We build six-axis industrial robots and have our joint drives made under contract.
For an upper-arm joint we need a flat AC servo motor with a holding brake and an absolute encoder, 6,000 a year.

1. Rating: 550 W, 2.63 N m continuous at 2000 rpm, 7.9 N m peak, 4500 rpm at most. Our amplifier gives 200 V three-phase, 4 A continuous and 12 A peak.
2. It bolts to a reducer by a 130 mm square face with a 110 h7 pilot, 5 mm high, and four M8 screws on a 145 mm circle. The reducer's recess is 6 mm deep, and 16 mm deep within 70 mm of diameter.
3. It drives the reducer's planets directly: 12 teeth, module 1.25, 20 degrees, profile shift +0.5. The planets are 10 mm wide, centred 76 mm ahead of the face. One planet may take the whole 1120 N peak tooth force. Unloaded, the pinion stands within 0.05 mm of the pilot's axis.
4. At most 135 mm long behind the face, and inside the 130 mm square except on top, where 85 mm above the axis is free. At most 5.5 kg.
5. Without power it holds 4 N m. It releases on 24 V with at most 12 W, also when hot and at 10% low voltage. Fitters must be able to free it by hand and remove the brake without unsoldering.
6. Position: 17 bits a turn over RS-485 at 5 V, with turns counted on our battery. Our signal plug needs a ten-pin round receptacle with a 20 mm flange. Add a port for a service battery.
7. A power lead with at least 200 mm free and a six-way plug, carrying phases, earth and brake.
8. Indoors, 0 to 40 °C, IP54, with reducer grease against the front; 20,000 hours at rated load.
9. The maker is a servo motor firm with machining, winding and electronics assembly. Its suppliers cover moulding, sheet metal, casting, forging, powder metal, extrusion, stamping, gear cutting, heat treatment, printing and plating.

**Design reasoning**

**What the pinion does to the bearings**

The pitch radius is 7.5 mm, so 7.9 N m makes 7.9 / 0.0075 / cos 20° = 1120 N at the teeth, and rated torque makes 373 N. The force acts 76 mm ahead of the mounting face, where no bearing can stand. This overhang and the 135 mm of length govern the layout.

I put a sealed 6205 close to the face, centred 4.5 mm behind it, with the shaft seal ahead in the recess, and a sealed 6202 at 68 mm. The overhang is 80.5 mm and the span 63.5 mm. At peak the front bearing carries 1120 × 144 / 63.5 = 2540 N and the rear one 1420 N. At rated load they carry 846 and 473 N. With catalogue capacities of 14.0 and 7.65 kN, both pass 35,000 hours at 2000 rpm.

The 6205 locates the rotor both ways. Its outer ring sits between a shoulder and a screwed retainer, its inner ring between a shaft collar and a circlip. The 6202 floats against a wave spring of 88 N.

**Teeth cut on the shaft**

A separate pinion is easier to replace, but its root diameter is only 13.1 mm. A bore of 8 mm would leave 2.6 mm of wall, and the 8 mm spigot would see 1120 × 19 / 50.3 = 423 MPa of reversing bending at the pinion's rear end. Cut on the shaft, the weakest section is the 13 mm hob relief: 1120 × 28 / 216 = 145 MPa. The shaft is 42CrMo4, hobbed, then induction hardened from the teeth to the collar, with ground seats. Behind the relief it rises to 23.5 mm for stiffness.

**A short motor inside a short frame**

A six-pole motor with distributed winding spans 35 mm a coil at the bore and needs about 17 mm of end turn at each side. Even with the free room in front used up, that adds about 15 mm to a motor of 120 mm, and leaves nothing of the 135 mm. Coils wound on single teeth need 7 mm, so I take twelve teeth and ten poles. The front coil heads then surround the bearing retainer and cost little length.

The stack is 21 mm long: sixty 0.35 mm laminations a tooth. Each tooth carries 62 turns of 0.8 mm wire, 248 turns a phase. Ten NdFeB magnets, 3.2 mm thick, sit on a sintered core under an aramid wrap, with a 0.5 mm air gap. I estimate 0.69 N m an ampere when warm, so 4 A gives 2.76 N m and 12 A about 8.3 N m. The margin over the rating is about 5%, less the drag of seal and bearings; if that takes too much, the stack must grow.

At 4500 rpm the estimated 0.29 mWb a pole induces 4.44 × 375 × 248 × 0.933 × 0.00029 = 112 V a phase, or 193 V between lines. That leaves almost nothing of 200 V, so the amplifier has to weaken the field near top speed.

**Holding the stator when it is hot**

The frame is a ribbed 6063 extrusion, because its section is constant over 63.5 mm; a casting would need draft along that whole length. The tooth ring is shrunk in by 0.1 mm over epoxy. Aluminium outgrows steel by about 11 millionths a kelvin, so the grip is gone after 0.1 / (110 × 0.000011) = 83 K, near 100 °C. A 3 × 3 key then carries 7.9 / 0.055 = 144 N, or 5 MPa on the frame's keyway, and the bond has to hold the ring; its hot strength is to be tested.

The shrink fit also spreads the frame's front end. The front register is therefore bored after the stator is in.

**The end shield is the brake magnet**

A separate brake behind an ordinary end shield would add at least the 11 mm bearing and a 4 mm wall. The motor would then reach 135.5 mm. Instead, the forged S235 rear plate holds the bearing, the brake coil and the springs, and closes the frame.

Six springs of 31 N press an armature on a lined disc. With friction of 0.35 and a mean lining radius of 38.5 mm it holds 2 × 186 × 0.35 × 0.0385 = 5.0 N m; 4 N m needs only 0.28. The coil has 55 ohm, so it takes 24² / 55 = 10.5 W at 20 °C. At 120 °C and 21.6 V I estimate a pull of 500 N across the 0.2 mm gap.

The disc floats on an eight-spline hub whose root circle, 36 mm, lets the 35 mm bearing pass. The brake can thus leave with the plate. The splines' play is 0.45 degrees, which the closed brake gives up at the shaft.

**Reading and counting turns**

A lamp shines through a glass disc of 256 periods onto the encoder board. Interpolating each period by 512 gives 17 bits. A ring magnet on the same hub lets the board count turns on battery power. The board's light sensor, interpolator, turn counter and RS-485 driver aren't in the model yet. The hub is clocked by a set screw on a shaft flat and drawn home by a centre screw. Small covers on the deck and at the back give a key access to both.

**Processes at 6,000 a year**

The front flange, encoder base and encoder cover are A380 die castings with 0.5 mm of stock on most machined faces and 0.9 mm on the encoder's deck. Laminations (4.3 million a year), brake rings and the retainer are stamped. The rotor core and brake hub are sintered, so splines, ribs and keyways need no cutting; the bores and the hub's lead-in cone are turned. Insulators, bobbin and small covers are moulded in glass-filled PBT, with draft. The spacers, disc hub and centre plug are turned. Bearings, seals, magnets, linings, screws, connectors and the code disc are bought.

**Leads and earth**

Six cores enter under a sealed cover on the frame's top pad, after a tie that takes the pull. The phases go through a grommet to a ring-shaped board that joins the coils. The brake pair ends in a small plug, reached through the same port. Earth ends on a bare spot of the frame; a spring pin carries it to the flange, and serrated bolt washers to the rear plate.

**Assembly and service**

The teeth are wound singly, joined and shrunk into the frame. The rotor is built, balanced and pressed into the front bearing; the circlip and seal follow. The wound frame goes over the rotor, then the rear plate with its brake, and four M5 bolts clamp the stack to the flange. Before they are tightened, the plate is tapped until a gauge on the pilot finds the middle of the pinion's play on the axis. The encoder goes on last.

Two plugged holes in the rear plate let M3 screws draw the armature back by hand. This frees the upper arm to fall, as unbolting the motor does, so a prop that carries the arm has to be fitted first. The brake is removed with the motor off the reducer, where the shaft turns freely and the gauge reaches the pinion. A fitter lifts the sealed cover and pulls the brake's plug, takes out the disc hub's centre screw, draws the armature back, turns the shaft until the hub's set screw faces its hole in the deck, loosens it, takes out the four M5 bolts, and draws off the rear plate with the encoder. The glass disc is then loose in its housing, so this is careful bench work. At refitting the plate is set by the gauge again, and the encoder's zero is checked.

**Check against the brief**

1. Torque and current: to be tested; estimates are 2.76 and 8.3 N m. Continuous rating also depends on heat: about 42 W of copper loss, estimated. 4500 rpm: to be tested, with field weakening.
2. Reducer face: met. The pilot is 109.98 × 5 mm, the holes lie on 145 mm. The nose stands 13.5 mm forward and the hub is 61 mm across.
3. Tooth sizes: met, from 57 to 82 mm ahead. Peak load: not shown. The shaft's nominal bending is 145 MPa, but the relief's corner needs a radius, which the model lacks. Its fatigue and the strength of the teeth, with the mesh tilted, have to be worked out, then tested. Pinion position: to be tested. With close fits at both of the frame's registers, the largest plays would be 0.049, 0.049 and 0.039 mm, and would shift it by 0.068 × 80.5 / 63.5 = 0.086 mm. The rear plate's register therefore has 0.2 mm of play, and the plate is set by a gauge on the pinion each time it is bolted down. It can move at least 0.08 mm each way; the other two fits ask for (0.049 + 0.039) / 2 = 0.044 mm. The rear bearing's play in the plate remains, and shifts the pinion by up to 0.0195 × 80.5 / 63.5 = 0.025 mm. The other 0.025 mm has to cover the setting and the runout of bearings and shaft. Normal inner rings, with 0.013 and 0.010 mm of runout, can take (0.0065 × 144 + 0.005 × 80.5) / 63.5 = 0.021 mm of it, so the bearings must be changed to class P5. Whether the bolts hold the plate against 1420 N has to be tested too: at about 6 kN a bolt and friction of 0.1, I estimate 4 × 6000 × 0.1 = 2400 N.
4. Length: met, 120.5 mm. Height: met, 72.8 mm at the exit cover and about 77 mm where the lead bows. Square: met, apart from the loose lead. Mass: estimated at 5 kg, to be weighed.
5. Holding: met by calculation, 5.0 N m with linings of at least 0.35 friction. Power: met, 11.4 W at 0 °C, where the coil has about 51 ohm; 12 W needs 48 ohm there, so its order must ask for at least 52.1 ohm at 20 °C. Hot release: to be tested. Hand release and removal without unsoldering: met.
6. Receptacle and battery port: met. 17 bits, RS-485 at 5 V and turn counting: not shown until the board's circuit is laid out; then to be tested.
7. Lead: met, about 230 mm free.
8. Bearing fatigue life: met, over 35,000 hours. Grease life, seal wear, temperature and IP54: to be tested.

The weakest point is the long overhang. At peak force I estimate that the shaft's bending alone moves the mesh 0.12 mm and tilts it 2.6 mrad, which loads one end of the teeth. The teeth are also left unground after hardening. Both stay open, since the reducer fixes the reach: over 10 mm the tilt makes 0.026 mm, so the teeth need a lead correction, not yet drawn, and grinding has to be weighed. Noise and tooth contact have to be tested with the reducer.

design.py (build123d, millimetres) builds the pieces and their assembly, and ends with product, the parts list, where each made piece names the folder of its shop programs. Part 1 of 3:

FILE: design.py
"""Flat AC servo motor for a robot joint: 550 W, 200 V, 4 A, 2.63 N m at 2000 rpm, with brake and absolute encoder.

Motor coordinates: z runs rearward along the shaft from the mounting face, y is up.
"""
from functools import cache
from math import acos, cos, degrees, hypot, radians, sin, tan

from build123d import *


# ---- threads and screws
PITCH = {2: 0.4, 2.5: 0.45, 3: 0.5, 4: 0.7, 5: 0.8, 6: 1.0}
CLEARANCE = {2: 2.4, 2.5: 2.9, 3: 3.4, 5: 5.5, 8: 9.0}
CAP_HEAD = {2: (3.8, 1.5), 2.5: (4.5, 2), 3: (5.5, 2.5), 5: (8.5, 4)}  # head, key
PAN_HEAD = {2: (4, 1.6), 3: (5.6, 2.4)}  # across, high
SUNK_HEAD_D, SINK_D = 6.72, 6.8  # ISO 10642 M3 and its countersink
DRILL_POINT = 140
LEAD_IN, SMALL_LEAD_IN = 0.5, 0.3
CAST_STOCK = 0.5
CAST_FILLET = 1
FORMER_FILLET = 0.5  # inside corners of the moulded coil formers, half their wall
SPIGOT_PLAY = 0.02  # mean of a finish-turned transition fit, H7/js6, which the through bolts draw home
PLATE_PLAY = 0.2  # the rear plate is set by a gauge on the pinion, which a close fit here could leave 0.086 off the axis
JOURNAL_GRIP = 0.01  # k5

# ---- front flange: the 130 frame size of servo motors, pilot 110 h7, four M8 on a 145 circle
FLANGE_W, FLANGE_CORNER_D, FLANGE_T, FLANGE_EDGE_T = 130, 160, 10, 8.5
CORNER_PAD_HALF_ANGLE = 12.5
MOUNT_PCD, SPOT_D, SPOT_DEPTH = 145, 15, 0.3  # spot faces to DIN 974-1
DIAGONALS = (45, 135, 225, 315)
PILOT_D, PILOT_H = 109.98, 5
JACK_R, JACK_ANGLES = 75, (36.5, 216.5)
TAG_Z, TAG_DEPTH, TAG_SINK_D = 4.6, 6, 4.6  # M4 in the top edge
FLANGE_ROOM_D, WEB_T, RIB_T, RIB_TOP_Z = 103, 4.5, 3.5, 7
NOSE_D, NOSE_H, FLANGE_HUB_D, FLANGE_HUB_H = 45, 13.5, 60, 8  # the hub stands out of the web, and the seal's nose out of the hub
SPIGOT_H = 3
SEAL_BORE, SEAL_D, SEAL_W, SEAL_SEAT_Z, SEAL_LIP_D = 24, 37, 7, -6.5, 34
FRONT_BEARING = (25, 52, 15, 33.6)  # 6205: bore, outside, width, inner ring
FRONT_BEARING_Z, BEARING_RELIEF_D, BEARING_RELIEF_Z = -3, 45, -5  # 3 of wall stay ahead of the relief
RETAINER_Z = FRONT_BEARING_Z + FRONT_BEARING[2]
FLANGE_HUB_Z = RETAINER_Z - 0.25  # the retainer clamps the ring, even one that is 0.12 narrow
RETAINER_D, RETAINER_T, RETAINER_SCREW_R, RETAINER_BOSS_D, RETAINER_TAP = 67, 3.04, 29, 6.2, 8
CORING_R, CORING_RIM, CORING_Z, CORED_WALL = 58, 3, 4.5, 2.8  # pockets in the mounting face, outside its sealing band
BOND_PIN_AT, BOND_PIN_D, BOND_PIN_L, BOND_PIN_DEPTHS = (-12, 58), 3, 8, (3, 6)  # clocks and earths the flange; holes in flange and frame

# ---- frame
FRAME_Z, FRAME_L, FRAME_R = FLANGE_T, 63.5, 61.3
PAD_W, PAD_H, PAD_STEP_L, PAD_STEP_H = 36, 63.5, 2, 0.3
BOLT_R, BOLT_ANGLES, FRAME_HOLE_D = 64, (30, 120, 210, 300), 5.8
BOSS = (68.7, 9.8, 12.2)  # top radius, width at the top, width at the root
TALL_RIB, TALL_RIB_ANGLES = (67, 2.6, 4), (60, 150, 240, 330)
LOW_RIB, RIB_FILLET = (63, 3.4, 4), 0.5
LOW_RIB_ANGLES = [a + 90 * k for k in range(4) for a in (52, 67, 82, 97, 107.5) if k or a not in (82, 97)]
FRAME_FRONT_BORE, STATOR_BORE, FRAME_REAR_BORE, FRAME_RELIEF, FRAME_STOCK = 108, 110, 111, (110.6, 0.8), 1
REGISTER_L, STATOR_STOP_BORE = SPIGOT_H + 1, 107.6  # the front register is bored last, once the shrunk-in stator has spread the frame
WIRE_PORT_Z, WIRE_PORT = 58, (14, 7, 3)  # wide, long, corner
GROMMET_H, GROMMET_WALL, GROMMET_RIM, GROMMET_GRIP = 8.6, 0.8, 0.6, 0.1  # its rim lies sunk in the pad
EARTH_Z, EARTH_TAP, EARTH_WASHER = 64.7, 5.6, (3.2, 6, 0.4)  # on the pad, under the exit cover
LUG_T, LUG_L, LUG_BARREL_H = 0.8, 7.5, 2.2

# ---- stator: 12 wound teeth, keyed to each other and to the frame
TEETH, LAMINATIONS, LAMINATION_T = 12, 60, 0.35
STACK_Z, STACK_L = 16, 21
STATOR_D, AIR_BORE_D = STATOR_BORE + 0.1, 67.2  # shrunk in on a coat of epoxy; above 100 deg C the key and the bond alone hold it
STATOR_KEY, STATOR_NOTCH_R, STATOR_KEYWAY = (3, 20), 53.4, (3.1, 56.6)  # side, length; floor of the notch; width, floor in the frame
TOOTH_W, SHOE_W, SHOE_X, TOOTH_X, YOKE_X, SLOT_FILLET = 10, 14.6, 33.8, 35, 48, 0.4
KEY_RIB_R, KEY_RIB_D, KEY_GROOVE_D, KEY_RIB_AHEAD = 52.3, 1.8, 1.9, 0.6  # degrees past the joint: a round dovetail that locks the ring
LINER_T, LINER_PLAY, BRIDGE_T, INNER_GUIDE, OUTER_GUIDE, GUIDE_T, WIRE_NOTCH_W = 1, 0.2, 1.3, (17.4, 5.5), (24.2, 7), 1.5, 5
PAPER_T, PAPER_PLAY, FLAP_X, FLAP_L = 0.18, 0.04, 35, 31  # the flap lies between neighbouring coils, as far as their ends
COIL_X = (TOOTH_X + LINER_PLAY + LINER_T, YOKE_X - LINER_PLAY - LINER_T)
COIL_STEPS = ((COIL_X[0], 39.5, 3.2), (39.5, 43, 4.1), (43, COIL_X[1], 5))  # from x, to x, build
TURNS, WIRE_D, COIL_LEAD_X, COIL_LEAD_Y = 62, 0.8, 45.5, 3.2
RING_Z, RING_T, RING_D, RING_BORE, RING_HOLE_D = STACK_Z + STACK_L + OUTER_GUIDE[1], 1.2, 106.6, 72, 1.1
PHASE_PAD_R, PHASE_PAD_ANGLES, PHASE_HOLE_D = 51, {"U": 82.5, "V": 90, "W": 97.5}, 1.4

# ---- shaft and rotor
PINION_TEETH, MODULE, SHIFT, PRESSURE_ANGLE = 12, 1.25, 0.5, 20
PINION_D = MODULE * (PINION_TEETH + 2 + 2 * SHIFT)
PINION_TIP_Z, PINION_HEAD_Z, MESH_Z = -82, -57, -76
NECK_D, NECK_Z, NECK_END_Z = 13, -54, -48  # the gaps run through the head into a short relief for the hob, and don't fade out in it
SHANK_D, SHANK_Z = 23.5, -39  # rising as steeply as the hob allows
SEAL_TRACK_Z, JOURNAL_Z, COLLAR_D = -15, -6, 31
CORE_SEAT_D, HUB_SEAT_D, SEAT_GRIP, STUB_PLAY = 26, 22, 0.02, 0.02  # the sintered core and brake hub are pressed on lightly
CIRCLIP_T, CIRCLIP_GROOVE_W, CIRCLIP_GROOVE_D = 1.2, 1.3, 23.9  # DIN 471 for 25
CORE_KEY, HUB_KEY = (8, 7, 20, 4, 3.3), (6, 6, 12, 3.5, 2.8)  # DIN 6885: wide, high, long, depth in shaft and in hub
KEY_GRIP, KEY_PLAY, KEYWAY_FILLET = 0.02, 0.04, 0.25  # P9 in the shaft; D10 in the hubs, with the corners of DIN 6885
STUB_D, SHAFT_END_Z, STUB_FLAT, STUB_FLAT_Z, SHAFT_TAP = 8, 92, 3.5, 84.5, 7
CENTRE_D = 4
CENTRE_DEPTH = CENTRE_D / 2 / tan(radians(30))
POLES, CORE_D, MAGNET_T, WRAP_T, POLE_RIB_W, POLE_RIB_H = 10, 59.2, 3.2, 0.3, 1.7, 0.8  # the ribs set the magnets' arc for the least cogging
BALANCE_GROOVE, BALANCE_DEPTH, PUTTY_ANGLE = (19.5, 24), 1.5, 60  # a groove in each face of the core, from r to r
HUB_Z, HUB_L = 45, 13
SPLINES, SPLINE_W, SPLINE_ROOT_D, SPLINE_TIP_D, SPLINE_FILLET, HUB_CHAMFER = 8, 7, 36, 41, 0.4, 3  # the rear bearing passes the disc
GROOVE_Z = FRONT_BEARING_Z - CIRCLIP_GROOVE_W

# ---- rear plate, which is the brake's magnet body; its own z starts at the frame's end
PLATE_Z, PLATE_T, PLATE_D, PLATE_EDGE_R = FRAME_Z + FRAME_L, 3.2, 128, 1
SEAT_D, SEAT_H = 76, 4
FORGE_STOCK, FORGE_DRAFT = 1, 5
PLATE_SPIGOT_H, YOKE_D, YOKE_H = 3.5, 100, 13.5
COIL_GROOVE, COIL_GROOVE_DEPTH, LEAD_SLOT_W, LEAD_SLOT_DEPTH = (56, 82), 13, 7, 6
POLE_RELIEF = 0.1  # the outer pole stands back, so that remanence holds the armature with 50 N, a quarter of the springs
BRAKE_R, SPRING_ANGLES, SPACER_ANGLES = 45.5, (0, 60, 120, 180, 240, 300), (30, 150, 270)
RELEASE_R, RELEASE_ANGLES, RELEASE_TAP = 44.5, (135, 315), 7
POCKET_D, POCKET_DEPTH, SPACER_TAP = 6.3, 10, 7
POLE_Z = PLATE_Z - YOKE_H
REAR_BEARING, REAR_BEARING_Z = (15, 35, 11, 21.4), 62.5  # 6202
REAR_JOURNAL_END_Z = REAR_BEARING_Z + REAR_BEARING[2]
BOLT_L, BOLT_WASHER, BOLT_SPOT_D, BOLT_SPOT_DEPTH = 75, (5.3, 8.6, 0.8), 9, 0.2  # the washers bite into bare seats
KNURLS, KNURL_DEPTH = 36, 0.1  # on the through bolts' heads

# ---- brake
BRAKE_GAP = 0.2
SHIM, BRAKE_SHIM_T = (3.1, 6), 0.2  # DIN 988; chosen in steps of 0.05 for a gap of 0.2 to 0.25
ARMATURE_T, ARMATURE_BORE = 4.5, 42
DISC_D, DISC_T, LINING_BORE, LINING_T = 84, 1.52, 70, 1
DISC_PLAY, DISC_ROOT_PLAY = 0.15, 0.5  # on the splines' flanks (0.45 degrees), and on their diameters
BRAKE_PLATE_T, BRAKE_PLATE_BORE = 3.3, 46
ARMATURE_Z = POLE_Z - BRAKE_GAP - ARMATURE_T
LINING_Z = ARMATURE_Z - 2 * LINING_T - DISC_T
SHIM_Z = POLE_Z + POLE_RELIEF - BRAKE_SHIM_T
SPACER_D, SPACER_BORE, SPACER_L, NOTCH_W, NOTCH_PLAY = 6, 3.2, round(SHIM_Z - LINING_Z, 2), 6.2, 0.5
SPRING_D, SPRING_WIRE, SPRING_COILS, SPRING_FREE, SPRING_L = 6, 0.9, 7, 14.5, POCKET_DEPTH + BRAKE_GAP
BOBBIN_H, BOBBIN_WALL, BOBBIN_RIM_T, BOBBIN_PLAY, BOBBIN_DRAFT, BRAKE_COIL_D = 12.6, 1.1, 0.85, 0.5, 0.12, 81
BOBBIN_Z = POLE_Z + COIL_GROOVE_DEPTH - BOBBIN_H
TAB_W, TAB_T, TAB_SLOT = 6.4, 1.4, (3.2, 1.2)  # the bobbin's tab carries the brake's socket under the frame's port
BRAKE_SOCKET, BRAKE_SOCKET_R = (5.8, 4, 4), 52.5  # wide, deep, high
BRAKE_PLUG, BRAKE_PLUG_GRIP = (3.8, 5.7, 2.8), 3  # wide, long, high

# ---- encoder housing
BASE_Z, BASE_L = 82, 10.3
HOUSING_W, DECK_W, DECK_H, SHOULDER_H, HOUSING_FOOT = 56, 44, 40, 30, 28.5
DECK_STOCK = 0.9
BASE_NECK_D, BASE_NECK_H, BASE_HOLE_D = 55, BASE_Z - PLATE_Z - SEAT_H, 16
BASE_FLOOR_T, BASE_SPIGOT_H, BASE_SPIGOT_BORE, WAVE_SPRING = 3.5, 2, 28, (28, 34.6, 0.45)
BASE_RING, BASE_GROOVE = (48, 1.5), (48, 52, 1.15)  # O-ring and its groove
BASE_SCREW_R, BASE_SCREW_ANGLES, BASE_TAP = 21, (60, 120, 240, 300), 6.5
ROOM_D, ROOM_TOP_W, ROOM_TOP_H, BAY_FLOOR_T = 50, 35, 33.6, 2
BASE_CORING = (2, 3)  # rim, depth
POST_R, POST_W, POST_ANGLES, POST_PILOT_D, POST_TAP = 21.5, 5.5, (30, 150, 270), 49.2, 5.2
DOWEL_ANGLES, DOWEL_D, DOWEL_L, DOWEL_DEPTH = (210, 330), 2.5, 6, 4  # two more posts, whose pins locate the board
DOWEL_DRILL, DOWEL_GRIP, DOWEL_PLAY = 2.35, 0.02, 0.05  # tight in the posts, free in the board
GASKET_T, GASKET_GAP, LAND_AT, GASKET_PLAY = 0.5, 0.4, 21.5, 0.3  # the cover's screws draw four corner lands onto the base
COVER_PARTING = -GASKET_GAP - CAST_STOCK
COVER_Z, COVER_END_Z = BASE_Z + BASE_L + GASKET_GAP, 120
COVER_L, COVER_FLANGE_T, COVER_W, COVER_WALL = COVER_END_Z - COVER_Z, 2.8, 55, 2.2
COVER_ROOF_W, COVER_ROOF_H, COVER_NOSE_R, DECK_END_Z = 44.8, 39.6, 3, 116.5
SCALLOP_AT, SCALLOP_R = 25, 6
COVER_SCREWS, COVER_TAP = [(x, y) for x in (-24.5, 24.5) for y in (-24, 24)], 5.6
PLUG_THREAD, PLUG_PITCH, PLUG_L, PLUG_HEAD_D, PLUG_HEAD_H, PLUG_SINK, PLUG_SLOT = 8, 1, 10, 11, 1.5, 1, (4.5, 1.2, 1.2)
PLUG_BOSS_D, PLUG_BOSS_T, PLUG_RELIEF = 14, 11, (6.6, 1.6)
PLUG_RING = (8.2, 11.4, 1)  # sealing ring DIN 7603
PLUG_SEAT_D, PLUG_SEAT_DEPTH, PLUG_CHAMFERS = 11.7, PLUG_SINK + PLUG_RING[2], (0.7, 0.4)  # at the tip, on the head
PORT_Z, PORT_T, PORT_HOLE_D, PORT_DEPTH = 104.8, 2, 10, 8
SOCKET_X, SOCKET_W, SOCKET_PITCH = -12, 20, 15  # flange of a 10-pin round servo encoder receptacle
BACKUP_X, BACKUP_W, BACKUP_PITCH = 11.5, 21, 16
PORT_SCREWS = [(x + i * pitch / 2, PORT_Z + j * pitch / 2)
               for x, pitch in ((SOCKET_X, SOCKET_PITCH), (BACKUP_X, BACKUP_PITCH)) for i in (-1, 1) for j in (-1, 1)]
PORT_WASHER = (2.7, 5.1, 0.6)
PORT_TAP, PILOT_PLAY = 4.5, 0.2  # the holes are blind, so that none passes the O-rings
RING_CORD, RING_SEAT, RING_SEAT_DEPTH = 1, 2.5, 0.8  # O-rings under the deck's plates
SOCKET_PINS = [(0, y) for y in (-3, -1, 1, 3)] + [(x, y) for x in (-2, 2) for y in (-2, 0, 2)]
SOCKET_TAIL, BACKUP_PIN_Y = 7, 1.25
CAP_W, CAP_L, CAP_H, CAP_TAPER, CAP_WALL = 10.6, 15.6, 16, 3, 1.2
BACKUP_SOCKET, BACKUP_TUBE_H, CAP_GRIP, TUBE_TAPER = (4, 7.4), 7, 0.3, 1.5  # the cap is stretched most at the tube's end
HATCH_Z, HATCH_L, HATCH_W, HATCH_T, HATCH_SCREW_X, HATCH_HOLE_D = 87.2, 31.5, 9.6, 1.6, 12.2, 5

# ---- encoder
DISC_HUB_Z, DISC_HUB_D, CODE_DISC_Z, CODE_DISC_D, CODE_DISC_BORE, CODE_DISC_T = 84, 18, 95, 35, 12.2, 1
DISC_HUB_END_Z, COUNT_MAGNET_BORE, COUNT_MAGNET_D, COUNT_MAGNET_T = 97.5, 12, 17, 1.4
TRACK_X = -14.5
LAMP_Z, LAMP_D, LAMP_RIM_D, LAMP_RIM_T, LAMP_LEAD_Y, LAMP_LEAD_L = 87, 4.7, 5.4, 0.4, 1.27, 1.7
HOLDER_D, HOLDER_H, HOLDER_FOOT_T, HOLDER_SCREW_Y, HOLDER_TAP = 8, 9.5, 1.5, 6.5, 4.2
HUB_FLOOR = SHAFT_END_Z - DISC_HUB_Z
BOARD_Z, BOARD_T, BOARD_D, BOARD_BORE, BOARD_HOLE_D = 98.5, 1.6, 48, 7.5, 2.2
LAMP_PAD_X, LAMP_PAD_HOLE_D = -21.5, 0.8
HEADERS = {"J1": (-6, 16.5, 6), "J2": (7.5, 16.5, 2)}  # x, y, ways
HEADER_PITCH, HEADER_L, HEADER_H = 1.25, 7, 4.25

# ---- power lead
EXIT_Z, EXIT_W, EXIT_H, EXIT_TOP_W, EXIT_SHOULDER_H, EXIT_CREASE_Y, EXIT_WALL = 60, 18.6, 9.3, 10, 6.9, -4.8, 1.3
EXIT_SCREW, EXIT_SEAT_H, EXIT_POCKET_R, EXIT_TAP = 7, 4.2, 2.5, 4.6
SEALANT_W, SEALANT_T = 22.6, 0.5
JACKET_BORE, CORE_RING_R = 5.2, 1.65
LEAD_D, LEAD_X, LEAD_H, BUSH_W, BUSH_L, BUSH_LIP_T = 6.4, -1.8, 4.1, 8.2, 2.6, 1.5
SHUT_OFF = 4  # degrees that the sides of the bush's arch lean, where the mould's halves shut
BUSH_SQUEEZE = 0.2  # all round, and half of that on the lead
BUSH_Y = EXIT_W / 2 - EXIT_WALL - 0.25  # where its lip lies behind the cover's front wall
CLIP_Z, CLIP_SCREW_X, CLIP_BOSS_D, CLIP_BOSS_H, CLIP_W, CLIP_T, CLIP_TAP = 40.3, 8.4, 7, 4, 3.6, 0.9, 6.3
CLIP_BITE = 0.5  # the strap is drawn so much under the lead's diameter
AXIS_H = FLANGE_W / 2
LEAD_PATH = [(-6, -29.5, 134), (-14, -27.7, 136), (-23, -32.5, 138), (-34.5, -42.5, 139), (-44.5, -52.5, 137),
             (-52, -57.5, 132), (-57, -52.5, 126), (-61, -37.5, 120), (-67.5, -10.5, 109), (-72, 2, 104), (-81, 17.5, 98),
             (-92.5, 31, 93), (-102, 38.5, 91), (-113, 40, 91), (-123, 35.5, 91), (-128.5, 25.5, 91)]
SLEEVE_ENDS, TAPED_PATH, JACKET_Z = (LEAD_PATH[9], LEAD_PATH[11]), LEAD_PATH[12:], EXIT_Z - BUSH_Y + BUSH_LIP_T
PLUG_AT, PLUG_HEADING, PLUG_GRIP, POWER_PLUG = (-133.5, 14, 91), 238, 6, (26, 31, 9)  # wide, long, high


# ======================================================================== helpers
def polar(r, angle):
    return r * cos(radians(angle)), r * sin(radians(angle))


def round_about(r, angles):
    """Places on a circle, each turned outward."""
    return Locations(*[Location((*polar(r, a), 0), a) for a in angles])


def half_section(*points):
    """Half of a turned section, from (radius, z) points; a third number rounds that corner."""
    with BuildSketch(Plane.XZ) as section:
        Polygon(*[p[:2] for p in points], align=None)
        for r, z, radius in [p for p in points if len(p) == 3]:
            fillet(section.vertices().sort_by_distance((r, z, 0))[0], radius)
    return section.sketch


def level(z):
    return Plane.XY.offset(z)


def from_above(x, y, z):
    """A place on a face that looks up (+y), with its z pointing out of that face."""
    return Plane((x, y, z), x_dir=(1, 0, 0), z_dir=(0, 1, 0)).location


def drill_point(d):
    return d / 2 / tan(radians(DRILL_POINT / 2))


def drilled_depth(d, depth):
    """Depth of the tap drill's full diameter under a thread of that depth."""
    return depth + 2 * PITCH[d]


@cache
def tapped(d, depth):
    """A blind tapped hole from the origin toward -z."""
    core, floor = (d - PITCH[d]) / 2, drilled_depth(d, depth)
    with BuildPart() as hole:
        revolve(half_section((0, 0), (d / 2, 0), (d / 2, -depth), (core, -depth), (core, -floor),
                             (0, -floor - drill_point(2 * core))), Axis.Z)
    return hole.part


@cache
def drilled(d, depth):
    """A blind drilled hole from the origin toward -z."""
    with BuildPart() as hole:
        revolve(half_section((0, 0), (d / 2, 0), (d / 2, -depth), (0, -depth - drill_point(d))), Axis.Z)
    return hole.part


UP, DOWN = (Align.CENTER, Align.CENTER, Align.MIN), (Align.CENTER, Align.CENTER, Align.MAX)


def make_ring(bore, outside, thickness):
    with BuildPart() as ring:
        with BuildSketch():
            Circle(outside / 2)
            Circle(bore / 2, mode=Mode.SUBTRACT)
        extrude(amount=thickness)
    return ring.part


def rib_outline(top_r, top_w, root_w):
    root_r = FRAME_R - 1.3
    return (root_r, -root_w / 2), (top_r, -top_w / 2), (top_r, top_w / 2), (root_r, root_w / 2)


def body_outline(ribbed=False):
    """The round body with its four bolt bosses and the flat pad on top."""
    with BuildSketch() as outline:
        Circle(FRAME_R)
        with round_about(0, BOLT_ANGLES):
            Polygon(*rib_outline(*BOSS), align=None)
        Rectangle(PAD_W, PAD_H, align=(Align.CENTER, Align.MIN))
        if ribbed:
            with round_about(0, TALL_RIB_ANGLES):
                Polygon(*rib_outline(*TALL_RIB), align=None)
            with round_about(0, LOW_RIB_ANGLES):
                Polygon(*rib_outline(*LOW_RIB), align=None)
        fillet([v for v in outline.vertices() if abs(v.Y) > 1e-6], RIB_FILLET)
    return outline.sketch


# ======================================================================== flange, frame, rear plate
FLANGE_HOLES = [(MOUNT_PCD / 2, DIAGONALS, CLEARANCE[8]), (BOLT_R, BOLT_ANGLES, 5 - PITCH[5]), (JACK_R, JACK_ANGLES, 6 - PITCH[6])]  # r, angles, drill


def flange_outline(inset=0):
    with BuildSketch() as outline:
        Rectangle(FLANGE_W - 2 * inset, FLANGE_W - 2 * inset)
        Circle(FLANGE_CORNER_D / 2 - inset, mode=Mode.INTERSECT)
    return outline.sketch


@cache
def flange_coring():
    """The pockets that keep the flange's walls even, between rim, pilot and the bosses of its holes"""
    with BuildPart() as coring:
        with BuildSketch(level(-1)) as pockets:
            add(flange_outline(CORING_RIM))
            Circle(CORING_R, mode=Mode.SUBTRACT)
            for r, angles, drill in FLANGE_HOLES:
                with round_about(r, angles):
                    Circle(drill / 2 + CORED_WALL, mode=Mode.SUBTRACT)
            with round_about(BOLT_R, BOLT_ANGLES + DIAGONALS):
                Rectangle(FLANGE_W / 4, RIB_T, mode=Mode.SUBTRACT)
            with round_about(BOLT_R, [90]):
                Rectangle(FLANGE_W / 4, 6, mode=Mode.SUBTRACT)
        extrude([face for face in pockets.sketch.faces() if face.area > 20], CORING_Z + 1, taper=3)
    return coring.part


@cache
def flange_casting():
    """The die casting, parted at the mounting face's stock."""
    parting, top, room_r = -CAST_STOCK, FLANGE_T + CAST_STOCK, FLANGE_ROOM_D / 2
    pilot_r, spigot_r = PILOT_D / 2 + CAST_STOCK, FRAME_FRONT_BORE / 2 + CAST_STOCK
    spigot_top, hub_top, hub_r, nose_r = top + SPIGOT_H, FLANGE_HUB_Z + CAST_STOCK, FLANGE_HUB_D / 2, NOSE_D / 2
    bore_r, seal_r, lip_r = (d / 2 - CAST_STOCK for d in (FRONT_BEARING[1], SEAL_D, SEAL_LIP_D))
    with BuildPart() as casting:
        extrude(level(parting) * flange_outline(), top - parting, taper=1.5)
        # the back is relieved between the corner pads and the face that takes the frame
        with BuildSketch(level(FLANGE_EDGE_T)):
            with PolarLocations(0, 4):
                Polygon((0, 0), polar(FLANGE_W, CORNER_PAD_HALF_ANGLE - 45), polar(FLANGE_W, 45 - CORNER_PAD_HALF_ANGLE), align=None)
            add(body_outline(), mode=Mode.SUBTRACT)
        extrude(amount=FLANGE_T, mode=Mode.SUBTRACT)
        Cylinder(room_r + 1, 2 * FLANGE_W, mode=Mode.SUBTRACT)
        # pilot, web, spigot, bearing hub and nose, with their draft
        revolve(half_section(
            (pilot_r + 0.2, parting), (pilot_r, -PILOT_H), (room_r + 0.4, -PILOT_H), (room_r, parting, CAST_FILLET),
            (hub_r + 0.4, parting, CAST_FILLET), (hub_r, -FLANGE_HUB_H, 3), (nose_r + 0.3, -FLANGE_HUB_H, CAST_FILLET),
            (nose_r, -NOSE_H - CAST_STOCK), (seal_r, -NOSE_H - CAST_STOCK),
            (seal_r - 0.4, SEAL_SEAT_Z - CAST_STOCK, 0.5), (lip_r, SEAL_SEAT_Z - CAST_STOCK), (lip_r - 0.15, BEARING_RELIEF_Z),
            (lip_r, FRONT_BEARING_Z + CAST_STOCK), (bore_r - 0.6, FRONT_BEARING_Z + CAST_STOCK, 0.5), (bore_r, hub_top),
            (hub_r, hub_top), (hub_r + 0.5, WEB_T, CAST_FILLET), (room_r - 0.5, WEB_T, CAST_FILLET),
            (room_r, spigot_top), (spigot_r, spigot_top), (spigot_r + 0.15, top), (spigot_r + 0.15, WEB_T)), Axis.Z)
        with BuildSketch(level(WEB_T)):
            with round_about(RETAINER_SCREW_R, DIAGONALS):
                Circle(RETAINER_BOSS_D / 2 + 0.4)
        extrude(amount=hub_top - WEB_T, taper=2)
        with BuildSketch(level(WEB_T)):
            with round_about((hub_r + room_r) / 2 + 1, DIAGONALS):
                Rectangle(room_r - hub_r, RIB_T + 0.5)
        extrude(amount=RIB_TOP_Z - WEB_T, taper=3)
        with BuildSketch(level(parting)):
            with round_about((hub_r + room_r) / 2, DIAGONALS):
                Rectangle(room_r - hub_r + 3, RIB_T + 0.5)
        extrude(amount=-3.5, taper=3)
        add(flange_coring(), mode=Mode.SUBTRACT)
        for r, angles, drill in FLANGE_HOLES:  # cored, then drilled
            with Locations(level(parting)):
                with round_about(r, angles):
                    Cone(drill / 2 - 0.7, drill / 2 - 0.25, top - parting, align=UP, mode=Mode.SUBTRACT)
    return casting.part


def make_front_flange():
    out, c = FLANGE_CORNER_D, LEAD_IN
    pilot_r, spigot_r, bore_r, seal_r = PILOT_D / 2, (FRAME_FRONT_BORE - SPIGOT_PLAY) / 2, FRONT_BEARING[1] / 2, SEAL_D / 2
    spigot_top, room_r = FLANGE_T + SPIGOT_H, FLANGE_ROOM_D / 2
    with BuildPart() as flange:
        add(flange_casting())
        # mounting face and pilot
        revolve(half_section((out, 0), (pilot_r, 0), (pilot_r, c - PILOT_H), (pilot_r - c, -PILOT_H), (pilot_r - c, -out), (out, -out)),
                Axis.Z, mode=Mode.SUBTRACT)
        # frame face, spigot and hub end
        revolve(half_section((out, FLANGE_T), (spigot_r, FLANGE_T), (spigot_r, spigot_top - c), (spigot_r - c, spigot_top),
                             (room_r - 2, spigot_top), (room_r - 2, FLANGE_HUB_Z), (0, FLANGE_HUB_Z), (0, out), (out, out)),
                Axis.Z, mode=Mode.SUBTRACT)
        # bearing seat, relief and seal seat
        revolve(half_section((0, FLANGE_HUB_Z), (bore_r + c, FLANGE_HUB_Z), (bore_r, FLANGE_HUB_Z - c), (bore_r, FRONT_BEARING_Z),
                             (BEARING_RELIEF_D / 2, FRONT_BEARING_Z), (BEARING_RELIEF_D / 2, BEARING_RELIEF_Z),
                             (SEAL_LIP_D / 2, BEARING_RELIEF_Z), (SEAL_LIP_D / 2, SEAL_SEAT_Z), (seal_r, SEAL_SEAT_Z),
                             (seal_r, c - NOSE_H), (seal_r + c, -NOSE_H), (NOSE_D, -NOSE_H), (NOSE_D, -out), (0, -out)),
                Axis.Z, mode=Mode.SUBTRACT)
        with Locations(level(FLANGE_T)):
            with round_about(MOUNT_PCD / 2, DIAGONALS):
                CounterBoreHole(CLEARANCE[8] / 2, SPOT_D / 2, SPOT_DEPTH)
            with round_about(BOLT_R, BOLT_ANGLES):
                Hole(5 / 2)
            with round_about(JACK_R, JACK_ANGLES):
                Hole(6 / 2)
            with Locations(BOND_PIN_AT):
                add(drilled(BOND_PIN_D, BOND_PIN_DEPTHS[0]), mode=Mode.SUBTRACT)
        with Locations(level(FLANGE_HUB_Z)):
            with round_about(RETAINER_SCREW_R, DIAGONALS):
                add(tapped(3, RETAINER_TAP), mode=Mode.SUBTRACT)
        with Locations(from_above(0, FLANGE_W / 2, TAG_Z)):
            add(tapped(4, TAG_DEPTH), mode=Mode.SUBTRACT)
            Cone(0, TAG_SINK_D / 2, TAG_SINK_D / 2, align=DOWN, mode=Mode.SUBTRACT)
    return flange.part


@cache
def frame_section():
    """The extruded section, with stock in its bore."""
    with BuildSketch() as section:
        add(body_outline(ribbed=True))
        Circle(FRAME_FRONT_BORE / 2 - FRAME_STOCK, mode=Mode.SUBTRACT)
    return section.sketch


FRAME_BORE = [(FRAME_FRONT_BORE / 2 + LEAD_IN, 0), (FRAME_FRONT_BORE / 2, LEAD_IN), (FRAME_FRONT_BORE / 2, REGISTER_L),
              (STATOR_STOP_BORE / 2, REGISTER_L), (STATOR_STOP_BORE / 2, STACK_Z - FRAME_Z),
              (STATOR_BORE / 2, STACK_Z - FRAME_Z), (STATOR_BORE / 2, STACK_Z + STACK_L + 0.5 - FRAME_Z),
              (FRAME_REAR_BORE / 2, STACK_Z + STACK_L + 2.5 - FRAME_Z), (FRAME_REAR_BORE / 2, FRAME_L - LEAD_IN),
              (FRAME_REAR_BORE / 2 + LEAD_IN, FRAME_L)]
EXIT_SCREWS = [(x, EXIT_Z + EXIT_SCREW) for x in (-EXIT_SCREW, EXIT_SCREW)]


def port_outline(more=0):
    """The wire port, or a line so much outside it"""
    width, length, corner = WIRE_PORT
    with BuildSketch() as outline:
        RectangleRounded(width + 2 * more, length + 2 * more, corner + more)
    return outline.sketch


def make_frame():
    port = Plane(from_above(0, PAD_H, WIRE_PORT_Z - FRAME_Z))
    with BuildPart() as frame:
        extrude(frame_section(), FRAME_L)
        revolve(half_section((0, 0), *FRAME_BORE, (0, FRAME_L)), Axis.Z, mode=Mode.SUBTRACT)
        with Locations(level(STACK_Z - FRAME_Z)):  # relief at the stator's shoulder
            Cylinder(FRAME_RELIEF[0] / 2, FRAME_RELIEF[1], align=UP, mode=Mode.SUBTRACT)
        with BuildSketch():  # the stator's keyway and the holes of the through bolts
            Rectangle(STATOR_KEYWAY[1], STATOR_KEYWAY[0], align=(Align.MIN, Align.CENTER))
            with round_about(BOLT_R, BOLT_ANGLES):
                Circle(FRAME_HOLE_D / 2)
        extrude(amount=FRAME_L, mode=Mode.SUBTRACT)
        with Locations(Pos(*BOND_PIN_AT) * Rot(180, 0, 0)):
            add(drilled(BOND_PIN_D, BOND_PIN_DEPTHS[1]), mode=Mode.SUBTRACT)
        with Locations((0, PAD_H, 0)):  # the low step across the pad's front end
            Box(PAD_W + 2, 2 * PAD_STEP_H, PAD_STEP_L, align=UP, mode=Mode.SUBTRACT)
        extrude(port * port_outline(), -PAD_H / 2, mode=Mode.SUBTRACT)
        extrude(port * port_outline(GROMMET_RIM), -GROMMET_WALL, mode=Mode.SUBTRACT)
        with Locations(from_above(0, PAD_H, EARTH_Z - FRAME_Z)):
            add(tapped(3, EARTH_TAP), mode=Mode.SUBTRACT)
        with Locations(*[from_above(x, PAD_H, z - FRAME_Z) for x, z in EXIT_SCREWS]):
            add(tapped(2, EXIT_TAP), mode=Mode.SUBTRACT)
        with Locations(from_above(CLIP_SCREW_X, PAD_H, CLIP_Z - FRAME_Z)):
            add(tapped(3, CLIP_TAP), mode=Mode.SUBTRACT)
    return frame.part


@cache
def plate_forging():
    """The forging, parted at the front of its rim. The back stays as coined."""
    parting, pole, slope = -FORGE_STOCK, -YOKE_H - FORGE_STOCK, tan(radians(FORGE_DRAFT))
    spigot_r, yoke_r, step = FRAME_REAR_BORE / 2 + FORGE_STOCK, YOKE_D / 2 + FORGE_STOCK, -PLATE_SPIGOT_H - FORGE_STOCK
    dimple_r = REAR_BEARING[1] / 2 - 3
    with BuildPart() as forging:
        with BuildSketch(level(parting)):
            Circle(PLATE_D / 2 + 0.2)
        extrude(amount=PLATE_T - parting, taper=FORGE_DRAFT)
        fillet(forging.edges().group_by(Axis.Z)[-1], PLATE_EDGE_R)
        with BuildSketch(level(parting)) as ears:
            with round_about(0, BOLT_ANGLES):
                Polygon(*rib_outline(BOSS[0] + 0.3, BOSS[1] + 0.4, BOSS[2] + 0.4), align=None)
            with Locations((0, PAD_H + 0.3)):
                Rectangle(PAD_W + 0.6, PAD_W / 4, align=(Align.CENTER, Align.MAX))
            fillet(ears.vertices(), 1)
        extrude(amount=PLATE_T - parting, taper=FORGE_DRAFT)
        with BuildSketch(Plane.YZ):  # the flat on top
            Polygon((PAD_H + 0.3, parting), (PLATE_D, parting), (PLATE_D, PLATE_T), (PAD_H + 0.3 - (PLATE_T - parting) * slope, PLATE_T), align=None)
        extrude(amount=PAD_W / 2, both=True, mode=Mode.SUBTRACT)
        revolve(half_section((0, 0), (spigot_r + 4, 0), (spigot_r + 4, parting), (spigot_r + (parting - step) * slope, parting, 2), (spigot_r, step, 1),
                             (yoke_r + (step - pole) * slope, step, 2.5), (yoke_r, pole, 1.5), (dimple_r, pole, 2),
                             (dimple_r - 3, pole + 8, 3), (0, pole + 8)), Axis.Z)
        revolve(half_section((0, PLATE_T), (SEAT_D / 2 + 0.1, PLATE_T), (SEAT_D / 2 - 0.2, SEAT_H + FORGE_STOCK), (0, SEAT_H + FORGE_STOCK)), Axis.Z)
    return forging.part


OUTER_POLE, POLE_STEP_R = POLE_RELIEF - YOKE_H, sum(COIL_GROOVE) / 4  # the step between the poles falls into the groove
PLATE_FRONT = [(YOKE_D / 2 - LEAD_IN, OUTER_POLE), (YOKE_D / 2, OUTER_POLE + LEAD_IN), (YOKE_D / 2, -PLATE_SPIGOT_H),
               ((FRAME_REAR_BORE - PLATE_PLAY) / 2 - LEAD_IN, -PLATE_SPIGOT_H),
               ((FRAME_REAR_BORE - PLATE_PLAY) / 2, LEAD_IN - PLATE_SPIGOT_H), ((FRAME_REAR_BORE - PLATE_PLAY) / 2, 0)]
REAR_BORE_D = REAR_BEARING[1] + 0.02  # G6: the outer ring floats


def make_rear_plate():
    out, bore_r = PLATE_D, REAR_BORE_D / 2
    pole = Plane((0, 0, -YOKE_H), x_dir=(1, 0, 0), z_dir=(0, 0, -1))
    on_pole = lambda angles: Locations(*[Pos(*polar(BRAKE_R, a)) * pole.location for a in angles])
    with BuildPart() as plate:
        add(plate_forging())
        revolve(half_section((0, -out), (out, -out), (out, 0), *PLATE_FRONT[::-1], (POLE_STEP_R, OUTER_POLE), (POLE_STEP_R, -YOKE_H),
                             (bore_r + LEAD_IN, -YOKE_H), (bore_r, LEAD_IN - YOKE_H),
                             (bore_r, SEAT_H - LEAD_IN), (bore_r + LEAD_IN, SEAT_H), (out, SEAT_H), (out, out), (0, out)),
                Axis.Z, mode=Mode.SUBTRACT)
        # coil groove and lead slot
        with BuildSketch(level(-YOKE_H)):
            Circle(COIL_GROOVE[1] / 2)
            Circle(COIL_GROOVE[0] / 2, mode=Mode.SUBTRACT)
        extrude(amount=COIL_GROOVE_DEPTH, mode=Mode.SUBTRACT)
        with Locations((0, BRAKE_R, -YOKE_H)):
            Box(LEAD_SLOT_W, 2 * LEAD_SLOT_W, LEAD_SLOT_DEPTH, align=UP, mode=Mode.SUBTRACT)
        with on_pole(SPRING_ANGLES):
            Cylinder(POCKET_D / 2, POCKET_DEPTH, align=DOWN, mode=Mode.SUBTRACT)
        with on_pole(SPACER_ANGLES):
            add(tapped(3, SPACER_TAP), mode=Mode.SUBTRACT)
        with Locations(level(PLATE_T)):
            with round_about(BOLT_R, BOLT_ANGLES):
                CounterBoreHole(CLEARANCE[5] / 2, BOLT_SPOT_D / 2, BOLT_SPOT_DEPTH)
            with round_about(RELEASE_R, RELEASE_ANGLES):
                Hole((5 - PITCH[5]) / 2)
                Hole(5 / 2, RELEASE_TAP)
        with Locations(level(SEAT_H)):
            with round_about(BASE_SCREW_R, BASE_SCREW_ANGLES):
                add(tapped(3, BASE_TAP), mode=Mode.SUBTRACT)
    return plate.part


def make_bearing_retainer():
    with BuildPart() as retainer:
        add(make_ring(BEARING_RELIEF_D, RETAINER_D, RETAINER_T))
        with Locations(level(RETAINER_T)):
            with round_about(RETAINER_SCREW_R, DIAGONALS):
                CounterSinkHole(CLEARANCE[3] / 2, SINK_D / 2, counter_sink_angle=90)
    return retainer.part


# ======================================================================== stator
def make_lamination():
    half = 180 / TEETH
    with BuildPart() as lamination:
        with BuildSketch() as outline:
            Polygon((0, 0), polar(STATOR_D, -half), polar(STATOR_D, half), align=None)
            Circle(STATOR_D / 2, mode=Mode.INTERSECT)
            Circle(AIR_BORE_D / 2, mode=Mode.SUBTRACT)
            for side in (1, -1):
                slot = [(0, SHOE_W / 2), (SHOE_X, SHOE_W / 2), (TOOTH_X, TOOTH_W / 2), (YOKE_X, TOOTH_W / 2), (YOKE_X, YOKE_X), (0, YOKE_X)]
                Polygon(*[(x, side * y) for x, y in slot[::side]], align=None, mode=Mode.SUBTRACT)
            fillet([v for v in outline.vertices() if abs(v.X - YOKE_X) < 0.01 and abs(v.Y) < TOOTH_W], SLOT_FILLET)
            with Locations(polar(KEY_RIB_R, KEY_RIB_AHEAD + half)):
                Circle(KEY_RIB_D / 2)
            with Locations(polar(KEY_RIB_R, KEY_RIB_AHEAD - half)):
                Circle(KEY_GROOVE_D / 2, mode=Mode.SUBTRACT)
            with Locations((STATOR_NOTCH_R, 0)):  # in one tooth this notch takes the key
                Rectangle(STATOR_KEY[0], STATOR_KEY[0], align=(Align.MIN, Align.CENTER), mode=Mode.SUBTRACT)
        extrude(amount=LAMINATION_T)
    return lamination.part


def bridge_reliefs():
    """The rounds between the insulator's bridge and liners, sunk into the bridge to clear the stack's edges"""
    with BuildPart() as reliefs:
        with BuildSketch(Plane.YZ.offset(COIL_X[0] - LINER_T)):
            with GridLocations(TOOTH_W + 2 * (LINER_PLAY - FORMER_FILLET), 0, 2, 1):
                Circle(FORMER_FILLET)
        extrude(amount=COIL_X[1] - COIL_X[0] + 2 * LINER_T - SLOT_FILLET)
    return reliefs.part


def make_tooth_insulator():
    """One half: it caps an end of the tooth at z = 0 and lines both slots down to the middle."""
    (x0, x1), y0 = COIL_X, TOOTH_W / 2 + LINER_PLAY
    y1, shoe, yoke = y0 + LINER_T, x0 - LINER_T, x1 + LINER_T
    inner, outer = INNER_GUIDE[0] / 2, OUTER_GUIDE[0] / 2
    liner = [(shoe, y0), (yoke - SLOT_FILLET, y0), (yoke, y0 + SLOT_FILLET), (yoke, outer), (x1, outer), (x1, y1),
             (x0, y1), (x0, inner), (shoe, inner)]
    with BuildPart() as insulator:
        with Locations(((x0 + x1) / 2, 0)):
            Box(x1 - x0 + LINER_T, 2 * y1, BRIDGE_T, align=UP)
        fillet(insulator.edges().filter_by(Axis.X).group_by(Axis.Z)[-1], LINER_T)
        for x, (width, height) in ((x0 - GUIDE_T / 2, INNER_GUIDE), (x1 + GUIDE_T / 2, OUTER_GUIDE)):
            with BuildSketch():
                with Locations((x, 0)):
                    Rectangle(GUIDE_T, width)
            extrude(amount=height, taper=0.7)
        for side in (1, -1):
            with BuildSketch():
                Polygon(*[(x, side * y) for x, y in liner[::side]], align=None)
            extrude(amount=0.1 - STACK_L / 2, taper=0.52)
        # both corners of the winding's channel, over the bridge and down the liners
        at_guide = lambda p: min(abs(p.X - x0), abs(p.X - x1)) < 0.2
        on_floor = lambda p: 0 <= p.Z < BRIDGE_T + 0.01 and abs(p.Y) < y1 + 0.01 or p.Z < 0 and abs(abs(p.Y) - y1) < 0.2
        fillet([e for e in insulator.edges() if at_guide(e @ 0.5) and on_floor(e @ 0.5) and e.center().Z > 1 - STACK_L / 2], FORMER_FILLET)
        with BuildSketch(Plane.YZ.offset(x1 - 2 * FORMER_FILLET)):
            Polygon((-WIRE_NOTCH_W / 2, BRIDGE_T), (WIRE_NOTCH_W / 2, BRIDGE_T), (WIRE_NOTCH_W, outer), (-WIRE_NOTCH_W, outer), align=None)
        extrude(amount=2 * GUIDE_T, mode=Mode.SUBTRACT)
        add(bridge_reliefs(), mode=Mode.SUBTRACT)
    return insulator.part


def make_slot_paper():
    """Lines half a slot under the insulators and across their joint, then folds back over the coil; about the middle of the stack."""
    half, t, flank = 180 / TEETH, PAPER_T, TOOTH_W / 2
    edge = lambda x, inset: (x, x * tan(radians(half)) - inset / cos(radians(half)))  # beside the middle of the slot
    fold = YOKE_X - t
    with BuildPart() as paper:
        with BuildSketch():
            Polygon((SHOE_X, SHOE_W / 2), (TOOTH_X, flank), (YOKE_X - SLOT_FILLET, flank), (YOKE_X, flank + SLOT_FILLET), edge(YOKE_X, PAPER_PLAY),
                    edge(fold, PAPER_PLAY), (fold, flank + SLOT_FILLET + 0.4 * t), (YOKE_X - SLOT_FILLET - 0.4 * t, flank + t),
                    (TOOTH_X + 0.6 * t, flank + t), (SHOE_X + t, SHOE_W / 2), align=None)
        extrude(amount=STACK_L / 2, both=True)
        with BuildSketch():
            Polygon(edge(FLAP_X, PAPER_PLAY + t), edge(fold, PAPER_PLAY + t), edge(fold, PAPER_PLAY), edge(FLAP_X, PAPER_PLAY), align=None)
        extrude(amount=FLAP_L / 2, both=True)
    return paper.part


def make_stator_coil():  # wound in stepped layers, about the middle of the stack
    width, length = TOOTH_W + 2 * (LINER_PLAY + LINER_T), STACK_L + 2 * BRIDGE_T
    with BuildPart() as coil:
        for start, end, build in COIL_STEPS:
            with BuildSketch(Plane.YZ.offset(start)):
                RectangleRounded(width + 2 * build, length + 2 * build, LINER_T + build)
                RectangleRounded(width, length, LINER_T, mode=Mode.SUBTRACT)
            extrude(amount=end - start)
        ends = coil.faces().filter_by(Plane.YZ).sort_by(Axis.X)
        fillet([edge for end in (ends[0], ends[-1]) for edge in end.inner_wires()[0].edges()], FORMER_FILLET)
        with Locations(*[(COIL_LEAD_X, y, length / 2 + 1) for y in (-COIL_LEAD_Y, COIL_LEAD_Y)]):
            Cylinder(WIRE_D / 2, OUTER_GUIDE[1] - BRIDGE_T + RING_T - 0.3, align=UP)
    return coil.part


TOOTH_ANGLES = [360 / TEETH * k for k in range(TEETH)]

def coil_lead(tooth, side):
    """Where a coil's start (-1) or end (1) passes the connection board."""
    return tuple(Vector(COIL_LEAD_X, side * COIL_LEAD_Y).rotate(Axis.Z, TOOTH_ANGLES[tooth]))[:2]


def make_connection_board():
    with BuildPart() as board:
        add(make_ring(RING_BORE, RING_D, RING_T))
        with Locations(*[coil_lead(k, side) for k in range(TEETH) for side in (-1, 1)]):
            Hole(RING_HOLE_D / 2)
        with round_about(PHASE_PAD_R, PHASE_PAD_ANGLES.values()):
            Hole(PHASE_HOLE_D / 2)
    return board.part


# ======================================================================== shaft and rotor
def tooth_gap():
    """The section of one involute gap of the pinion, on +x."""
    pitch_r, alpha = MODULE * PINION_TEETH / 2, radians(PRESSURE_ANGLE)
    base_r, root_r, over_r = pitch_r * cos(alpha), PINION_D / 2 - 2.25 * MODULE, PINION_D / 2 + 0.2
    involute = lambda a: tan(a) - a
    at_base = 90 / PINION_TEETH - degrees(2 * SHIFT * tan(alpha) / PINION_TEETH + involute(alpha))
    radii = [base_r + (over_r - base_r) * (k / 6) ** 1.5 for k in range(7)]
    flank = [polar(r, at_base + degrees(involute(acos(min(base_r / r, 1))))) for r in radii]
    with BuildSketch() as gap:
        with BuildLine():
            for side in (1, -1):
                Spline(*[(x, side * y) for x, y in flank])
                Line(polar(root_r, side * at_base), polar(base_r, side * at_base))
            Line(polar(root_r, at_base), polar(root_r, -at_base))
            ThreePointArc(flank[-1], (over_r, 0), (flank[-1][0], -flank[-1][1]))
        make_face()
    return gap.sketch


# (radius, z) from the pinion's tip to the collar, and from the encoder's end to the collar
FRONT_JOURNAL_R, REAR_JOURNAL_R = (FRONT_BEARING[0] + JOURNAL_GRIP) / 2, (REAR_BEARING[0] + JOURNAL_GRIP) / 2
CORE_SEAT_R, HUB_SEAT_R, STUB_R = (CORE_SEAT_D + SEAT_GRIP) / 2, (HUB_SEAT_D + SEAT_GRIP) / 2, (STUB_D - STUB_PLAY) / 2
SHAFT_FRONT = [(PINION_D / 2 - LEAD_IN, PINION_TIP_Z), (PINION_D / 2, PINION_TIP_Z + LEAD_IN), (PINION_D / 2, PINION_HEAD_Z),
               (NECK_D / 2, NECK_Z), (NECK_D / 2, NECK_END_Z), (SHANK_D / 2, SHANK_Z), (SHANK_D / 2, SEAL_TRACK_Z - 1), (SEAL_BORE / 2, SEAL_TRACK_Z),
               (SEAL_BORE / 2, JOURNAL_Z - LEAD_IN), (FRONT_JOURNAL_R, JOURNAL_Z), (FRONT_JOURNAL_R, RETAINER_Z), (COLLAR_D / 2, RETAINER_Z)]
SHAFT_REAR = [(STUB_R - LEAD_IN, SHAFT_END_Z), (STUB_R, SHAFT_END_Z - LEAD_IN), (STUB_R, REAR_JOURNAL_END_Z + LEAD_IN),
              (REAR_JOURNAL_R - LEAD_IN, REAR_JOURNAL_END_Z + LEAD_IN), (REAR_JOURNAL_R, REAR_JOURNAL_END_Z), (REAR_JOURNAL_R, REAR_BEARING_Z),
              (HUB_SEAT_R - 0.4, REAR_BEARING_Z), (HUB_SEAT_R, REAR_BEARING_Z - 1), (HUB_SEAT_R, HUB_Z),
              (CORE_SEAT_R - 0.3, HUB_Z), (CORE_SEAT_R, HUB_Z - 1), (CORE_SEAT_R, STACK_Z), (COLLAR_D / 2, STACK_Z)]
# key, floor y, middle z; each key fills its hub's keyway from end to end
KEY_SEATS = [(key, d / 2 - key[3], z) for key, d, z in ((CORE_KEY, CORE_SEAT_D, STACK_Z + STACK_L / 2), (HUB_KEY, HUB_SEAT_D, HUB_Z + HUB_L / 2))]


def make_pinion_shaft():
    with BuildPart() as shaft:
        revolve(half_section((0, PINION_TIP_Z), *SHAFT_FRONT, *SHAFT_REAR[::-1], (0, SHAFT_END_Z)), Axis.Z)
        with BuildSketch(level(PINION_TIP_Z)):
            with PolarLocations(0, PINION_TEETH):
                add(tooth_gap())
        extrude(amount=NECK_Z - PINION_TIP_Z, mode=Mode.SUBTRACT)
        with Locations(level(GROOVE_Z)):
            add(make_ring(CIRCLIP_GROOVE_D, COLLAR_D, CIRCLIP_GROOVE_W), mode=Mode.SUBTRACT)
        for (width, height, length, _, _), floor, z in KEY_SEATS:
            with BuildSketch(Plane(from_above(0, floor, z))):
                SlotOverall(length, width - KEY_GRIP, rotation=90)
            extrude(amount=height, mode=Mode.SUBTRACT)
        with Locations((0, STUB_FLAT + 1, STUB_FLAT_Z)):
            Box(STUB_D, 2, SHAFT_END_Z - STUB_FLAT_Z, align=UP, mode=Mode.SUBTRACT)
        with Locations(level(SHAFT_END_Z)):
            add(tapped(3, SHAFT_TAP), mode=Mode.SUBTRACT)
        for end, inward in ((PINION_TIP_Z, 1), (SHAFT_END_Z, -1)):  # centre holes
            revolve(half_section((0, end), (CENTRE_D / 2, end), (0, end + inward * CENTRE_DEPTH)), Axis.Z, mode=Mode.SUBTRACT)
    return shaft.part


def keyed_bore(d, key, stock=0):
    with BuildSketch() as bore:
        Circle(d / 2 - stock)
        Rectangle(key[0] + KEY_PLAY, d / 2 + key[4], align=(Align.CENTER, Align.MIN))
        fillet(bore.vertices().group_by(Axis.Y)[-1], KEYWAY_FILLET)
    return bore.sketch


def bore_lead_ins(d, length):
    """The two chamfers at the mouths of a bore."""
    r = d / 2
    return half_section((0, 0), (r + LEAD_IN, 0), (r - LEAD_IN, 2 * LEAD_IN), (r - LEAD_IN, length - 2 * LEAD_IN), (r + LEAD_IN, length), (0, length))


def core_outline():
    with BuildSketch() as outline:
        Circle(CORE_D / 2)
        with PolarLocations(CORE_D / 2, POLES, 180 / POLES):
            Rectangle(2 * POLE_RIB_H, POLE_RIB_W)
    return outline.sketch


def balance_groove(angle=360):
    """The groove for balancing putty in a face at z = 0, or the putty in a part of it"""
    (inner, outer), draft = BALANCE_GROOVE, 0.25
    with BuildPart() as groove:
        revolve(half_section((inner, 0), (inner + draft, -BALANCE_DEPTH), (outer - draft, -BALANCE_DEPTH), (outer, 0)), Axis.Z, angle)
    return groove.part


CORE_FACES = (Rot(0, 180, 0), Pos(0, 0, STACK_L))


def make_rotor_core():
    with BuildPart() as core:
        extrude(core_outline(), STACK_L)
        with Locations(*CORE_FACES):
            add(balance_groove(), mode=Mode.SUBTRACT)
        extrude(keyed_bore(CORE_SEAT_D, CORE_KEY), STACK_L, mode=Mode.SUBTRACT)
        revolve(bore_lead_ins(CORE_SEAT_D, STACK_L), Axis.Z, mode=Mode.SUBTRACT)
    return core.part


def make_magnet():
    with BuildPart() as magnet:
        with BuildSketch():
            Polygon((0, 0), polar(CORE_D, -180 / POLES), polar(CORE_D, 180 / POLES), align=None)
            Circle(CORE_D / 2 + MAGNET_T, mode=Mode.INTERSECT)
            Circle(CORE_D / 2, mode=Mode.SUBTRACT)
            with round_about(CORE_D / 2, (-180 / POLES, 180 / POLES)):
                Rectangle(4 * MAGNET_T, POLE_RIB_W + 0.3, mode=Mode.SUBTRACT)
        extrude(amount=STACK_L)
    return magnet.part


def hub_outline(flank_play=0, root_play=0):
    """Straight-sided splines."""
    with BuildSketch() as outline:
        with PolarLocations(0, SPLINES // 2, angular_range=180):
            Rectangle(2 * SPLINE_TIP_D, SPLINE_W + flank_play)
        Circle((SPLINE_TIP_D + root_play) / 2, mode=Mode.INTERSECT)
        Circle((SPLINE_ROOT_D + root_play) / 2)
        fillet([v for v in outline.vertices() if abs(v.Y) > 1e-6], SPLINE_FILLET)
    return outline.sketch


def make_brake_hub():
    with BuildPart() as hub:
        extrude(hub_outline(), HUB_L)
        r, c = SPLINE_TIP_D / 2, HUB_CHAMFER  # a cone over the splines' whole height leads into the disc
        revolve(half_section((r - c, HUB_L), (r + c, HUB_L - 2 * c), (r + c, HUB_L)), Axis.Z, mode=Mode.SUBTRACT)
        extrude(keyed_bore(HUB_SEAT_D, HUB_KEY), HUB_L, mode=Mode.SUBTRACT)
        revolve(bore_lead_ins(HUB_SEAT_D, HUB_L), Axis.Z, mode=Mode.SUBTRACT)
    return hub.part


# ======================================================================== brake
def make_brake_disc():  # the three spacers keep it within about 1 of the axis until the hub enters
    with BuildPart() as disc:
        with BuildSketch():
            Circle(DISC_D / 2)
            add(hub_outline(DISC_PLAY, DISC_ROOT_PLAY), mode=Mode.SUBTRACT)
        extrude(amount=DISC_T)
    return disc.part


def armature_outline():
    with BuildSketch() as outline:
        Circle(YOKE_D / 2)
        with round_about(BRAKE_R + NOTCH_W - NOTCH_PLAY, SPACER_ANGLES):
            SlotCenterToCenter(2 * NOTCH_W, NOTCH_W, mode=Mode.SUBTRACT)
        fillet([v for v in outline.vertices() if hypot(v.X, v.Y) > BRAKE_R + 1 and abs(v.Y) > 1e-6], 2)
    return outline.sketch


def make_armature():
    with BuildPart() as armature:
        extrude(armature_outline(), ARMATURE_T)
        Hole(ARMATURE_BORE / 2)
        with round_about(RELEASE_R, RELEASE_ANGLES):
            Hole(3 / 2)
    return armature.part


def make_brake_plate():  # the lining runs on z = 0
    with BuildPart() as plate:
        add(make_ring(BRAKE_PLATE_BORE, YOKE_D, BRAKE_PLATE_T))
        with Locations(level(BRAKE_PLATE_T)):
            with round_about(BRAKE_R, SPACER_ANGLES):
                CounterSinkHole(CLEARANCE[3] / 2, SINK_D / 2, counter_sink_angle=90)
    return plate.part


def make_brake_spacer():
    return make_ring(SPACER_BORE, SPACER_D, SPACER_L)


def make_brake_spring():
    return make_ring(SPRING_D - 2 * SPRING_WIRE, SPRING_D, SPRING_L)


BOBBIN_BORE_R, BOBBIN_R = (COIL_GROOVE[0] + BOBBIN_PLAY) / 2, (COIL_GROOVE[1] - BOBBIN_PLAY) / 2
WINDING_R = BOBBIN_BORE_R + BOBBIN_WALL
BOBBIN_ROUND = FORMER_FILLET + BOBBIN_WALL  # at both mouths of the bore, so that the wall stays even
WINDING_FLOOR = [(WINDING_R, BOBBIN_WALL, FORMER_FILLET), (WINDING_R, BOBBIN_H - BOBBIN_WALL, FORMER_FILLET)]
BOBBIN_ROOM = [(BOBBIN_R, BOBBIN_RIM_T), *WINDING_FLOOR, (BOBBIN_R, BOBBIN_H - BOBBIN_RIM_T)]


def make_brake_bobbin():
    with BuildPart() as bobbin:
        revolve(half_section((BOBBIN_BORE_R, 0, BOBBIN_ROUND), (BOBBIN_R, 0), *BOBBIN_ROOM, (BOBBIN_R, BOBBIN_H),
                             (BOBBIN_BORE_R + BOBBIN_DRAFT, BOBBIN_H, BOBBIN_ROUND)), Axis.Z)
        for thickness, inner in ((BOBBIN_RIM_T, BOBBIN_R - 1), (TAB_T, BOBBIN_R)):  # the tab, thicker outside the winding
            with BuildSketch():
                Rectangle(TAB_W, BRAKE_SOCKET_R + BRAKE_SOCKET[1] / 2, align=(Align.CENTER, Align.MIN))
                Circle(inner, mode=Mode.SUBTRACT)
                with Locations((0, BRAKE_SOCKET_R)):
                    SlotOverall(*TAB_SLOT, mode=Mode.SUBTRACT)
            extrude(amount=thickness)
    return bobbin.part
